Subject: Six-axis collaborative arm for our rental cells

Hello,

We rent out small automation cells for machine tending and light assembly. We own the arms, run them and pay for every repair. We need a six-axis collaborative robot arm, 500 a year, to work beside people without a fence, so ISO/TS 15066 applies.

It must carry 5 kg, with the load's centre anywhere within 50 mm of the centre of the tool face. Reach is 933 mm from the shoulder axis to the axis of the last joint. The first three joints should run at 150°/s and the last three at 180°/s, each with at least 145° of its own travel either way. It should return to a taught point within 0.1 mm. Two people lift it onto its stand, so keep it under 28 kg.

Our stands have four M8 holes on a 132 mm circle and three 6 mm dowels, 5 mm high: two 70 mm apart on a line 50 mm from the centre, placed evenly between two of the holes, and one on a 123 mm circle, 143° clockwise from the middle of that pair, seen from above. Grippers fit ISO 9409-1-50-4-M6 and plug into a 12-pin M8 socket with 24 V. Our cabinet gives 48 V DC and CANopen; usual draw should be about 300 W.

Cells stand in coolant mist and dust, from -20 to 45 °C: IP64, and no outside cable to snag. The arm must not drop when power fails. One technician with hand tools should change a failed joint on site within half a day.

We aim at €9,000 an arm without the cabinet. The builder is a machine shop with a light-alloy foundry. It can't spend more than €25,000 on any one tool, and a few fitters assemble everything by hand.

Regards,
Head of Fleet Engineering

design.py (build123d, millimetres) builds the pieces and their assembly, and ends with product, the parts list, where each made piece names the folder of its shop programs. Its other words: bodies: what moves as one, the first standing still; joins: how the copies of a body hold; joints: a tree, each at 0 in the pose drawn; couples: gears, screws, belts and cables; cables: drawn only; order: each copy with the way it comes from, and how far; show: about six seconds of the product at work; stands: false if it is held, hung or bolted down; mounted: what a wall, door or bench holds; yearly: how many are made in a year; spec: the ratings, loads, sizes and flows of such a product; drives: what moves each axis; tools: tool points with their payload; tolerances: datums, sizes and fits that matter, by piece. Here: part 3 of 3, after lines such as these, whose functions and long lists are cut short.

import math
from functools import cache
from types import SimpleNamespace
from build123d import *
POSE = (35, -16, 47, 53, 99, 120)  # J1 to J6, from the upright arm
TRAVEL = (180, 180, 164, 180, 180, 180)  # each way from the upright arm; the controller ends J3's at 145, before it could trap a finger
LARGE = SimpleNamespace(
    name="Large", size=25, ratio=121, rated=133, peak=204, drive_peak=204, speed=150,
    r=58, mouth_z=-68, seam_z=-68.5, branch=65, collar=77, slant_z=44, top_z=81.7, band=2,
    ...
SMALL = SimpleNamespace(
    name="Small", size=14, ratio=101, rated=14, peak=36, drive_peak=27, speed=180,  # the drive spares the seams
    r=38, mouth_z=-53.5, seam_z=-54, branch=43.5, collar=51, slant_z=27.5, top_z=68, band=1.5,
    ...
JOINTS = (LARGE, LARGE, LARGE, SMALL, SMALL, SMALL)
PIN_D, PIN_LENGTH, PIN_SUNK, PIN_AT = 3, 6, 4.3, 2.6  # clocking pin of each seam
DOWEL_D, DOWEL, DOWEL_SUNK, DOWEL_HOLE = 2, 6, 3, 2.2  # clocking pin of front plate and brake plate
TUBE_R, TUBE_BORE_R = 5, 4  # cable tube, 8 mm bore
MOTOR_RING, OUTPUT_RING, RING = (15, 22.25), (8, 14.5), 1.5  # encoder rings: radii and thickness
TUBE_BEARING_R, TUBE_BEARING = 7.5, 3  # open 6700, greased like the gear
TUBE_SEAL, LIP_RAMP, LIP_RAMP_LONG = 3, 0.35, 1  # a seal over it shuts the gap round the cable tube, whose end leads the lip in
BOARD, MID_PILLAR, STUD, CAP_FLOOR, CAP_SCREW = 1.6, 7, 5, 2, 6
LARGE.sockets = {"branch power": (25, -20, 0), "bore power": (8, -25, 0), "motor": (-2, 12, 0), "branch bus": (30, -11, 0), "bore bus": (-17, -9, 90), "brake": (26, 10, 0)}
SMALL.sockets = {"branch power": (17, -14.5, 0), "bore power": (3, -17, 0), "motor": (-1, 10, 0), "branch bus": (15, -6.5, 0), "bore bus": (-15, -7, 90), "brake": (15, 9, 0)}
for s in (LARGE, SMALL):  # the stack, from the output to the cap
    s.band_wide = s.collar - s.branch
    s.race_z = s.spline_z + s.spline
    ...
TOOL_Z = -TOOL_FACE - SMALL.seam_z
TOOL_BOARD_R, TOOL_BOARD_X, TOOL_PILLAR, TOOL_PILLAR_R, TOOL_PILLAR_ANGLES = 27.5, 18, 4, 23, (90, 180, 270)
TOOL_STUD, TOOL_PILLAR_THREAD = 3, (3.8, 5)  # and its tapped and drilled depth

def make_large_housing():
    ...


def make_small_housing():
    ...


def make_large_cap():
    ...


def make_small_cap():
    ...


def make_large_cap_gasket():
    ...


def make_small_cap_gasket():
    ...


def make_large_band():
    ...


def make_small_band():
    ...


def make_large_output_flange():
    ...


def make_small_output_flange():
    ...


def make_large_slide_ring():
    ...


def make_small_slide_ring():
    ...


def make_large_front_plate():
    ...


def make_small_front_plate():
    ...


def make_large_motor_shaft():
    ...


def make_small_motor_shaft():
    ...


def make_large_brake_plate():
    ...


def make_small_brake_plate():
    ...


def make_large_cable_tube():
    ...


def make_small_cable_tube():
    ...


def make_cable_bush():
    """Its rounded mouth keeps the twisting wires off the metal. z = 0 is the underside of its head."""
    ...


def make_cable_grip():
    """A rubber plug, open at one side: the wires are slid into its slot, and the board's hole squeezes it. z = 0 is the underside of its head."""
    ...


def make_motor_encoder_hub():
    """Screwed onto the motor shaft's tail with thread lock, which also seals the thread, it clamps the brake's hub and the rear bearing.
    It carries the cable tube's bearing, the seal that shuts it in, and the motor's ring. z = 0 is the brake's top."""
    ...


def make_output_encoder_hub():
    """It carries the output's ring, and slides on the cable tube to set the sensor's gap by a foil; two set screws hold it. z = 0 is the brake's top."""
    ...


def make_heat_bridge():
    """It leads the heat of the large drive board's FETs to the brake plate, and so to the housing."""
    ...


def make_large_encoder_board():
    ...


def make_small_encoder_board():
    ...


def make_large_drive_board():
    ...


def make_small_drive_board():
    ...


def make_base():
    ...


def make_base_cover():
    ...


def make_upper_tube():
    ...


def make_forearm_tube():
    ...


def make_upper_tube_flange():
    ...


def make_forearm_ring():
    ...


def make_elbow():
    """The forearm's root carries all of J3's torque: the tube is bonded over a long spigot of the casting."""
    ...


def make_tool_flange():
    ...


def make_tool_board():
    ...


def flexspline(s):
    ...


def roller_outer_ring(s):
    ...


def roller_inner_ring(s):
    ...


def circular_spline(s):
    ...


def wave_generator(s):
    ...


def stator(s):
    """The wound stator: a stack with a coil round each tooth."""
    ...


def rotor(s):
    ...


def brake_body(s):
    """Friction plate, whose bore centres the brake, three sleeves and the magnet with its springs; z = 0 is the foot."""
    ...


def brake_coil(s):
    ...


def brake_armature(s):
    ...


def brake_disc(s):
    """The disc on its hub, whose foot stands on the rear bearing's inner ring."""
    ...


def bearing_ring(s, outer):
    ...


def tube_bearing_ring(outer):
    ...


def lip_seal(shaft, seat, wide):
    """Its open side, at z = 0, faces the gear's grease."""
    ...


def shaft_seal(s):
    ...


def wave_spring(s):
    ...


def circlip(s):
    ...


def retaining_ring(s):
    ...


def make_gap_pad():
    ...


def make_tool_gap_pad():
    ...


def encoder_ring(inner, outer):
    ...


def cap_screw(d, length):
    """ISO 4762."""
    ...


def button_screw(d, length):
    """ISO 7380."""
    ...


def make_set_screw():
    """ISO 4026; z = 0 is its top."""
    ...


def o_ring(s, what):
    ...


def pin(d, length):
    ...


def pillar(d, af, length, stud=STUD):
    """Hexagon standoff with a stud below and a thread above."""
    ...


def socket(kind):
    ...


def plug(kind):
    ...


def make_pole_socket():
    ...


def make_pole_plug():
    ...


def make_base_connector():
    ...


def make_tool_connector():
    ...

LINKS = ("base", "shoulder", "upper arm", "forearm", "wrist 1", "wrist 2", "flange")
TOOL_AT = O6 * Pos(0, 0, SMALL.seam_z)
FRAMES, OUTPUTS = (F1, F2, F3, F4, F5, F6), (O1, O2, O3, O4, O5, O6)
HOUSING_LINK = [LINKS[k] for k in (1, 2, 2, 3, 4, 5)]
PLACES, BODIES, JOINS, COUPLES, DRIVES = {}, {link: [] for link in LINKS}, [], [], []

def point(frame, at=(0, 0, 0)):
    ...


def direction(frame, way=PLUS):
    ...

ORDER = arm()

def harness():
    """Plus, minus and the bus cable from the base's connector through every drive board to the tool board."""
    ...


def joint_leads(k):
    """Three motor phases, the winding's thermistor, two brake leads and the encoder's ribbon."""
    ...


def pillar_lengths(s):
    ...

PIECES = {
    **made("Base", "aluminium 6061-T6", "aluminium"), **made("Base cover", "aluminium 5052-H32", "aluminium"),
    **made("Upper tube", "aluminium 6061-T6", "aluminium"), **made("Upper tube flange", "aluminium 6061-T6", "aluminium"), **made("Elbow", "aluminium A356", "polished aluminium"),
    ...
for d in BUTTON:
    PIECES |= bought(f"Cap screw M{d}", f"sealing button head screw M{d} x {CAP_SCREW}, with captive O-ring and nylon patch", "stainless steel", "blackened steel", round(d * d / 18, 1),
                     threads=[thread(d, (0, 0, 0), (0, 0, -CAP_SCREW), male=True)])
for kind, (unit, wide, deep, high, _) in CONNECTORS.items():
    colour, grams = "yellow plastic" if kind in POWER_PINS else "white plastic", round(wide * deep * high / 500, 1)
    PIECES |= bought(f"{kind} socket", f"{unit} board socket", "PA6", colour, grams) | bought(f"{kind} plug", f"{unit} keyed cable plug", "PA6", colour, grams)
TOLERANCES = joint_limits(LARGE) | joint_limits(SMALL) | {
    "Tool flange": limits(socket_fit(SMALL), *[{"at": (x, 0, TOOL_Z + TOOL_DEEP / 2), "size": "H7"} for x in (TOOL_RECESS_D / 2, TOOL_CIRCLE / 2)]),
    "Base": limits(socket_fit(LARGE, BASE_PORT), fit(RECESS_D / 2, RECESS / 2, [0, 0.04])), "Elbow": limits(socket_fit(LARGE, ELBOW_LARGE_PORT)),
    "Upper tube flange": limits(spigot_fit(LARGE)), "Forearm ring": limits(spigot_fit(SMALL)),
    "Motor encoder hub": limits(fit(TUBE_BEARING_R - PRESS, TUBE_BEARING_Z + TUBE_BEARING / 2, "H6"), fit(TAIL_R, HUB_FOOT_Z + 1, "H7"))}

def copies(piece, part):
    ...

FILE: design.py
if __name__ == "__main__":
    assembly = Compound(children=[
        *copies("Base", make_base()),  # Base
        *copies("Base cover", make_base_cover()),  # Base cover
        *copies("Upper tube", make_upper_tube()),  # Upper tube
        *copies("Upper tube flange", make_upper_tube_flange()),  # Upper tube flange
        *copies("Elbow", make_elbow()),  # Elbow
        *copies("Forearm tube", make_forearm_tube()),  # Forearm tube
        *copies("Forearm ring", make_forearm_ring()),  # Forearm ring
        *copies("Tool flange", make_tool_flange()),  # Tool flange
        *copies("Tool board", make_tool_board()),  # Tool board
        *copies("Motor encoder hub", make_motor_encoder_hub()),  # Motor encoder hub
        *copies("Output encoder hub", make_output_encoder_hub()),  # Output encoder hub
        *copies("Heat bridge", make_heat_bridge()),  # Heat bridge
        *copies("Gap pad", make_gap_pad()),  # Gap pad
        *copies("Tool gap pad", make_tool_gap_pad()),  # Tool gap pad
        *copies("Cable bush", make_cable_bush()),  # Cable bush
        *copies("Cable grip", make_cable_grip()),  # Cable grip
        *copies("Large housing", make_large_housing()),  # Large housing
        *copies("Large cap", make_large_cap()),  # Large cap
        *copies("Large cap gasket", make_large_cap_gasket()),  # Large cap gasket
        *copies("Large band", make_large_band()),  # Large band
        *copies("Large output flange", make_large_output_flange()),  # Large output flange
        *copies("Large slide ring", make_large_slide_ring()),  # Large slide ring
        *copies("Large front plate", make_large_front_plate()),  # Large front plate
        *copies("Large motor shaft", make_large_motor_shaft()),  # Large motor shaft
        *copies("Large brake plate", make_large_brake_plate()),  # Large brake plate
        *copies("Large cable tube", make_large_cable_tube()),  # Large cable tube
        *copies("Large encoder board", make_large_encoder_board()),  # Large encoder board
        *copies("Large drive board", make_large_drive_board()),  # Large drive board
        *copies("Large flexspline", flexspline(LARGE)),  # Large flexspline
        *copies("Large roller bearing outer ring", roller_outer_ring(LARGE)),  # Large roller bearing outer ring
        *copies("Large roller bearing inner ring", roller_inner_ring(LARGE)),  # Large roller bearing inner ring
        *copies("Large circular spline", circular_spline(LARGE)),  # Large circular spline
        *copies("Large wave generator", wave_generator(LARGE)),  # Large wave generator
        *copies("Large motor stator", stator(LARGE)),  # Large motor stator
        *copies("Large motor rotor", rotor(LARGE)),  # Large motor rotor
        *copies("Large brake body", brake_body(LARGE)),  # Large brake body
        *copies("Large brake coil", brake_coil(LARGE)),  # Large brake coil
        *copies("Large brake armature", brake_armature(LARGE)),  # Large brake armature
        *copies("Large brake disc", brake_disc(LARGE)),  # Large brake disc
        *copies("Large shaft seal", shaft_seal(LARGE)),  # Large shaft seal
        *copies("Large wave spring", wave_spring(LARGE)),  # Large wave spring
        *copies("Large circlip", circlip(LARGE)),  # Large circlip
        *copies("Large retaining ring", retaining_ring(LARGE)),  # Large retaining ring
        *copies("Large bearing inner ring", bearing_ring(LARGE, outer=False)),  # Large bearing inner ring
        *copies("Large bearing outer ring", bearing_ring(LARGE, outer=True)),  # Large bearing outer ring
        *copies("Large lower pillar", pillar(LARGE.small_screw, LARGE.pillar_af, pillar_lengths(LARGE)["lower"])),  # Large lower pillar
        *copies("Large middle pillar", pillar(LARGE.small_screw, LARGE.pillar_af, pillar_lengths(LARGE)["middle"])),  # Large middle pillar
        *copies("Large upper pillar", pillar(LARGE.small_screw, LARGE.pillar_af, pillar_lengths(LARGE)["upper"])),  # Large upper pillar
        *copies("Small housing", make_small_housing()),  # Small housing
        *copies("Small cap", make_small_cap()),  # Small cap
        *copies("Small cap gasket", make_small_cap_gasket()),  # Small cap gasket
        *copies("Small band", make_small_band()),  # Small band
        *copies("Small output flange", make_small_output_flange()),  # Small output flange
        *copies("Small slide ring", make_small_slide_ring()),  # Small slide ring
        *copies("Small front plate", make_small_front_plate()),  # Small front plate
        *copies("Small motor shaft", make_small_motor_shaft()),  # Small motor shaft
        *copies("Small brake plate", make_small_brake_plate()),  # Small brake plate
        *copies("Small cable tube", make_small_cable_tube()),  # Small cable tube
        *copies("Small encoder board", make_small_encoder_board()),  # Small encoder board
        *copies("Small drive board", make_small_drive_board()),  # Small drive board
        *copies("Small flexspline", flexspline(SMALL)),  # Small flexspline
        *copies("Small roller bearing outer ring", roller_outer_ring(SMALL)),  # Small roller bearing outer ring
        *copies("Small roller bearing inner ring", roller_inner_ring(SMALL)),  # Small roller bearing inner ring
        *copies("Small circular spline", circular_spline(SMALL)),  # Small circular spline
        *copies("Small wave generator", wave_generator(SMALL)),  # Small wave generator
        *copies("Small motor stator", stator(SMALL)),  # Small motor stator
        *copies("Small motor rotor", rotor(SMALL)),  # Small motor rotor

        *copies("Small brake body", brake_body(SMALL)),  # Small brake body
        *copies("Small brake coil", brake_coil(SMALL)),  # Small brake coil
        *copies("Small brake armature", brake_armature(SMALL)),  # Small brake armature
        *copies("Small brake disc", brake_disc(SMALL)),  # Small brake disc
        *copies("Small shaft seal", shaft_seal(SMALL)),  # Small shaft seal
        *copies("Small wave spring", wave_spring(SMALL)),  # Small wave spring
        *copies("Small circlip", circlip(SMALL)),  # Small circlip
        *copies("Small retaining ring", retaining_ring(SMALL)),  # Small retaining ring
        *copies("Small bearing inner ring", bearing_ring(SMALL, outer=False)),  # Small bearing inner ring
        *copies("Small bearing outer ring", bearing_ring(SMALL, outer=True)),  # Small bearing outer ring
        *copies("Small lower pillar", pillar(SMALL.small_screw, SMALL.pillar_af, pillar_lengths(SMALL)["lower"])),  # Small lower pillar
        *copies("Small middle pillar", pillar(SMALL.small_screw, SMALL.pillar_af, pillar_lengths(SMALL)["middle"])),  # Small middle pillar
        *copies("Small upper pillar", pillar(SMALL.small_screw, SMALL.pillar_af, pillar_lengths(SMALL)["upper"])),  # Small upper pillar
        *copies("Motor encoder ring", encoder_ring(*MOTOR_RING)),  # Motor encoder ring
        *copies("Output encoder ring", encoder_ring(*OUTPUT_RING)),  # Output encoder ring
        *copies("Tube bearing inner ring", tube_bearing_ring(outer=False)),  # Tube bearing inner ring
        *copies("Tube bearing outer ring", tube_bearing_ring(outer=True)),  # Tube bearing outer ring
        *copies("Tube seal", lip_seal(TUBE_R, TUBE_BEARING_R, TUBE_SEAL)),  # Tube seal
        *copies("Base connector", make_base_connector()),  # Base connector
        *copies("Tool connector", make_tool_connector()),  # Tool connector
        *copies("Tool board pillar", pillar(2.5, 5, TOOL_PILLAR, TOOL_STUD)),  # Tool board pillar
        *copies("Seam pin", pin(PIN_D, PIN_LENGTH)),  # Seam pin
        *copies("Plate dowel", pin(DOWEL_D, DOWEL)),  # Plate dowel
        *copies("Set screw, thread lock", make_set_screw()),  # Set screw, thread lock
        *copies("Cap screw M2.5", button_screw(2.5, CAP_SCREW)),  # Cap screw M2.5
        *copies("Cap screw M3", button_screw(3, CAP_SCREW)),  # Cap screw M3
        *copies("Large O-ring", o_ring(LARGE, "O-ring")),  # Large O-ring
        *copies("Large slide O-ring", o_ring(LARGE, "slide O-ring")),  # Large slide O-ring
        *copies("Large spline O-ring", o_ring(LARGE, "spline O-ring")),  # Large spline O-ring
        *copies("Large brim O-ring", o_ring(LARGE, "brim O-ring")),  # Large brim O-ring
        *copies("Small O-ring", o_ring(SMALL, "O-ring")),  # Small O-ring
        *copies("Small slide O-ring", o_ring(SMALL, "slide O-ring")),  # Small slide O-ring
        *copies("Small spline O-ring", o_ring(SMALL, "spline O-ring")),  # Small spline O-ring
        *copies("Small brim O-ring", o_ring(SMALL, "brim O-ring")),  # Small brim O-ring
        *copies("Screw M4x12, thread lock", cap_screw(4, 12)),  # Screw M4x12, thread lock
        *copies("Screw M4x16, thread lock", cap_screw(4, 16)),  # Screw M4x16, thread lock
        *copies("Screw M4x35, thread lock", cap_screw(4, 35)),  # Screw M4x35, thread lock
        *copies("Screw M3x8, thread lock", cap_screw(3, 8)),  # Screw M3x8, thread lock
        *copies("Screw M3x12, thread lock", cap_screw(3, 12)),  # Screw M3x12, thread lock
        *copies("Screw M3x20, thread lock", cap_screw(3, 20)),  # Screw M3x20, thread lock
        *copies("Screw M3x25, thread lock", cap_screw(3, 25)),  # Screw M3x25, thread lock
        *copies("Screw M2.5x4, thread lock", cap_screw(2.5, 4)),  # Screw M2.5x4, thread lock
        *copies("Screw M2.5x16, thread lock", cap_screw(2.5, 16)),  # Screw M2.5x16, thread lock
        *copies("Power socket", socket("Power")),  # Power socket
        *copies("Power plug", plug("Power")),  # Power plug
        *copies("Pole socket", make_pole_socket()),  # Pole socket
        *copies("Pole plug", make_pole_plug()),  # Pole plug
        *copies("Motor socket", socket("Motor")),  # Motor socket
        *copies("Motor plug", plug("Motor")),  # Motor plug
        *copies("Bus socket", socket("Bus")),  # Bus socket
        *copies("Bus plug", plug("Bus")),  # Bus plug
        *copies("Brake socket", socket("Brake")),  # Brake socket
        *copies("Brake plug", plug("Brake")),  # Brake plug
        *copies("Encoder socket", socket("Encoder")),  # Encoder socket
        *copies("Encoder plug", plug("Encoder")),  # Encoder plug
        *copies("Thermistor socket", socket("Thermistor")),  # Thermistor socket
        *copies("Thermistor plug", plug("Thermistor")),  # Thermistor plug
        *copies("Tool feed socket", socket("Tool feed")),  # Tool feed socket
        *copies("Tool feed plug", plug("Tool feed")),  # Tool feed plug
        *copies("Tool lead socket", socket("Tool lead")),  # Tool lead socket
        *copies("Tool lead plug", plug("Tool lead")),  # Tool lead plug
    ])

product = {
    "name": "Techsoft -R5 six-axis collaborative robot arm",
    "yearly": 500,
    "pieces": PIECES,
    "bodies": BODIES,
    "joins": JOINS,
    # The controller keeps the links off each other: with J5 near zero, J6's cap meets the forearm at 159 degrees of J4.
    "joints": [{"name": f"J{k + 1}", "type": "hinge", "on": LINKS[k], "moves": LINKS[k + 1], "at": point(f), "axis": direction(f), "range": [-TRAVEL[k] - POSE[k], TRAVEL[k] - POSE[k]]} for k, f in enumerate(FRAMES)]
    + [{"name": f"J{k + 1} rotor", "type": "hinge", "on": HOUSING_LINK[k], "moves": f"J{k + 1} rotor", "at": point(f), "axis": direction(f)} for k, f in enumerate(FRAMES)],
    "couples": COUPLES,
    "drives": DRIVES,  # torques and speeds at the gears' outputs
    "tools": [{"on": "Tool flange-1", "at": point(TOOL_AT, (0, 0, TOOL_Z)), "payload_kg": 5}],
    # The control box sends three 48 V rails through the base connector's six pins (power, minus, control, brake and the CAN pair); they are passed on from board to board.
    # Power: behind a 15 A slow fuse and two contactors, 6.3 A in usual work and 20 A at the peak. XT30 and its single poles bear 15 A, and 30 A for a minute. The wire is 1.5 mm2
    # as far as J4's board, and 0.75 mm2 behind the 6.3 A slow fuse at the inlet of each small board. The last run is 0.5 mm2 (AWG 20), the most that the Nano-Fit plug's terminals take.
    # The tool board makes 24 V, 2 A from it, behind a fuse of its own.
    # Braking energy goes to a shunt regulator in the box, on the arm's side of the contactors: it switches a 5 ohm, 200 W resistor on at 51 V, and takes up to 520 W.
    # Control: 0.3 A, fused at 1 A, in the bus cable. From it alone each drive board makes 12 V for its gate drivers and its encoder board (5 V there), and 3.3 V for its logic.
    # Brake: 0.3 A, fused at 1 A, in the bus cable. It alone feeds the coils, which lift one after another.
    # The stop button works a two-channel safety relay in the box. The drives slow down, and after 0.5 s it opens control, brake and both contactors.
    # No motor can feed the control or the brake rail, so every gate goes off and every brake closes, whatever the controllers do.
    # Without drive power the box closes only control and brake, and lifts one brake while its key is held. With no box at all, 24 V on the brake pin and a button under each cap do so.
    # Each motor: the three-phase bridge of its own drive board (15 A rms at the peak at J1 to J3, 4.5 A at J4 to J6), by three leads and the MR30 plug.
    # Each phase has a shunt that reads to 40 A (16 A), and a comparator that trips the bridge at 32 A (13 A); thermistors at the FETs and in the winding derate it.
    # Each brake: a low-side switch on that board, read back, pulsed to 24 V to lift it and 12 V to hold it, by two leads and the 2-pole plug.
    # Each pair of encoders and the winding's thermistor: the encoder board, by the 8-way ribbon. Both encoders are absolute, so pose and commutation are known before a brake lifts.
    # The harness is made and tested on the bench. Each run's single poles and bus plug pass the 8 mm bore one by one as its seam is closed, and come out the same way.
    # The base connector has flying leads; the tool connector's crimped leads pass its thread and click into their plug.
    "cables": harness() + [wire for k in range(len(JOINTS)) for wire in joint_leads(k)],
    "order": ORDER,
    "tolerances": TOLERANCES,
    "show": [{"move": {"J1": -50, "J2": 56, "J3": 43, "J4": -13, "J5": -9, "J6": -30}, "seconds": 1.5},
             {"move": {"J1": -50, "J2": 36, "J3": 38, "J4": -38, "J5": -9, "J6": -30}, "seconds": 0.7},
             {"move": {"J1": 60, "J2": 26, "J3": 23, "J4": -63, "J5": -99, "J6": -120}, "seconds": 1.4},
             {"move": {"J1": 60, "J2": 66, "J3": 25, "J4": -21, "J5": -9, "J6": -215}, "seconds": 1.1},
             {"move": {"J1": 0, "J2": 0, "J3": 0, "J4": 0, "J5": 0, "J6": 0}, "seconds": 1.6}],
    "stands": False,
    "mounted": ["Base-1"],
    "spec": {"grams": 25000, "volts": 48, "watts": 300, "ip": 64, "celsius": [-20, 45], "mates": [["Tool flange-1", "PCD 50"], ["Base-1", "PCD 132"]]},
}
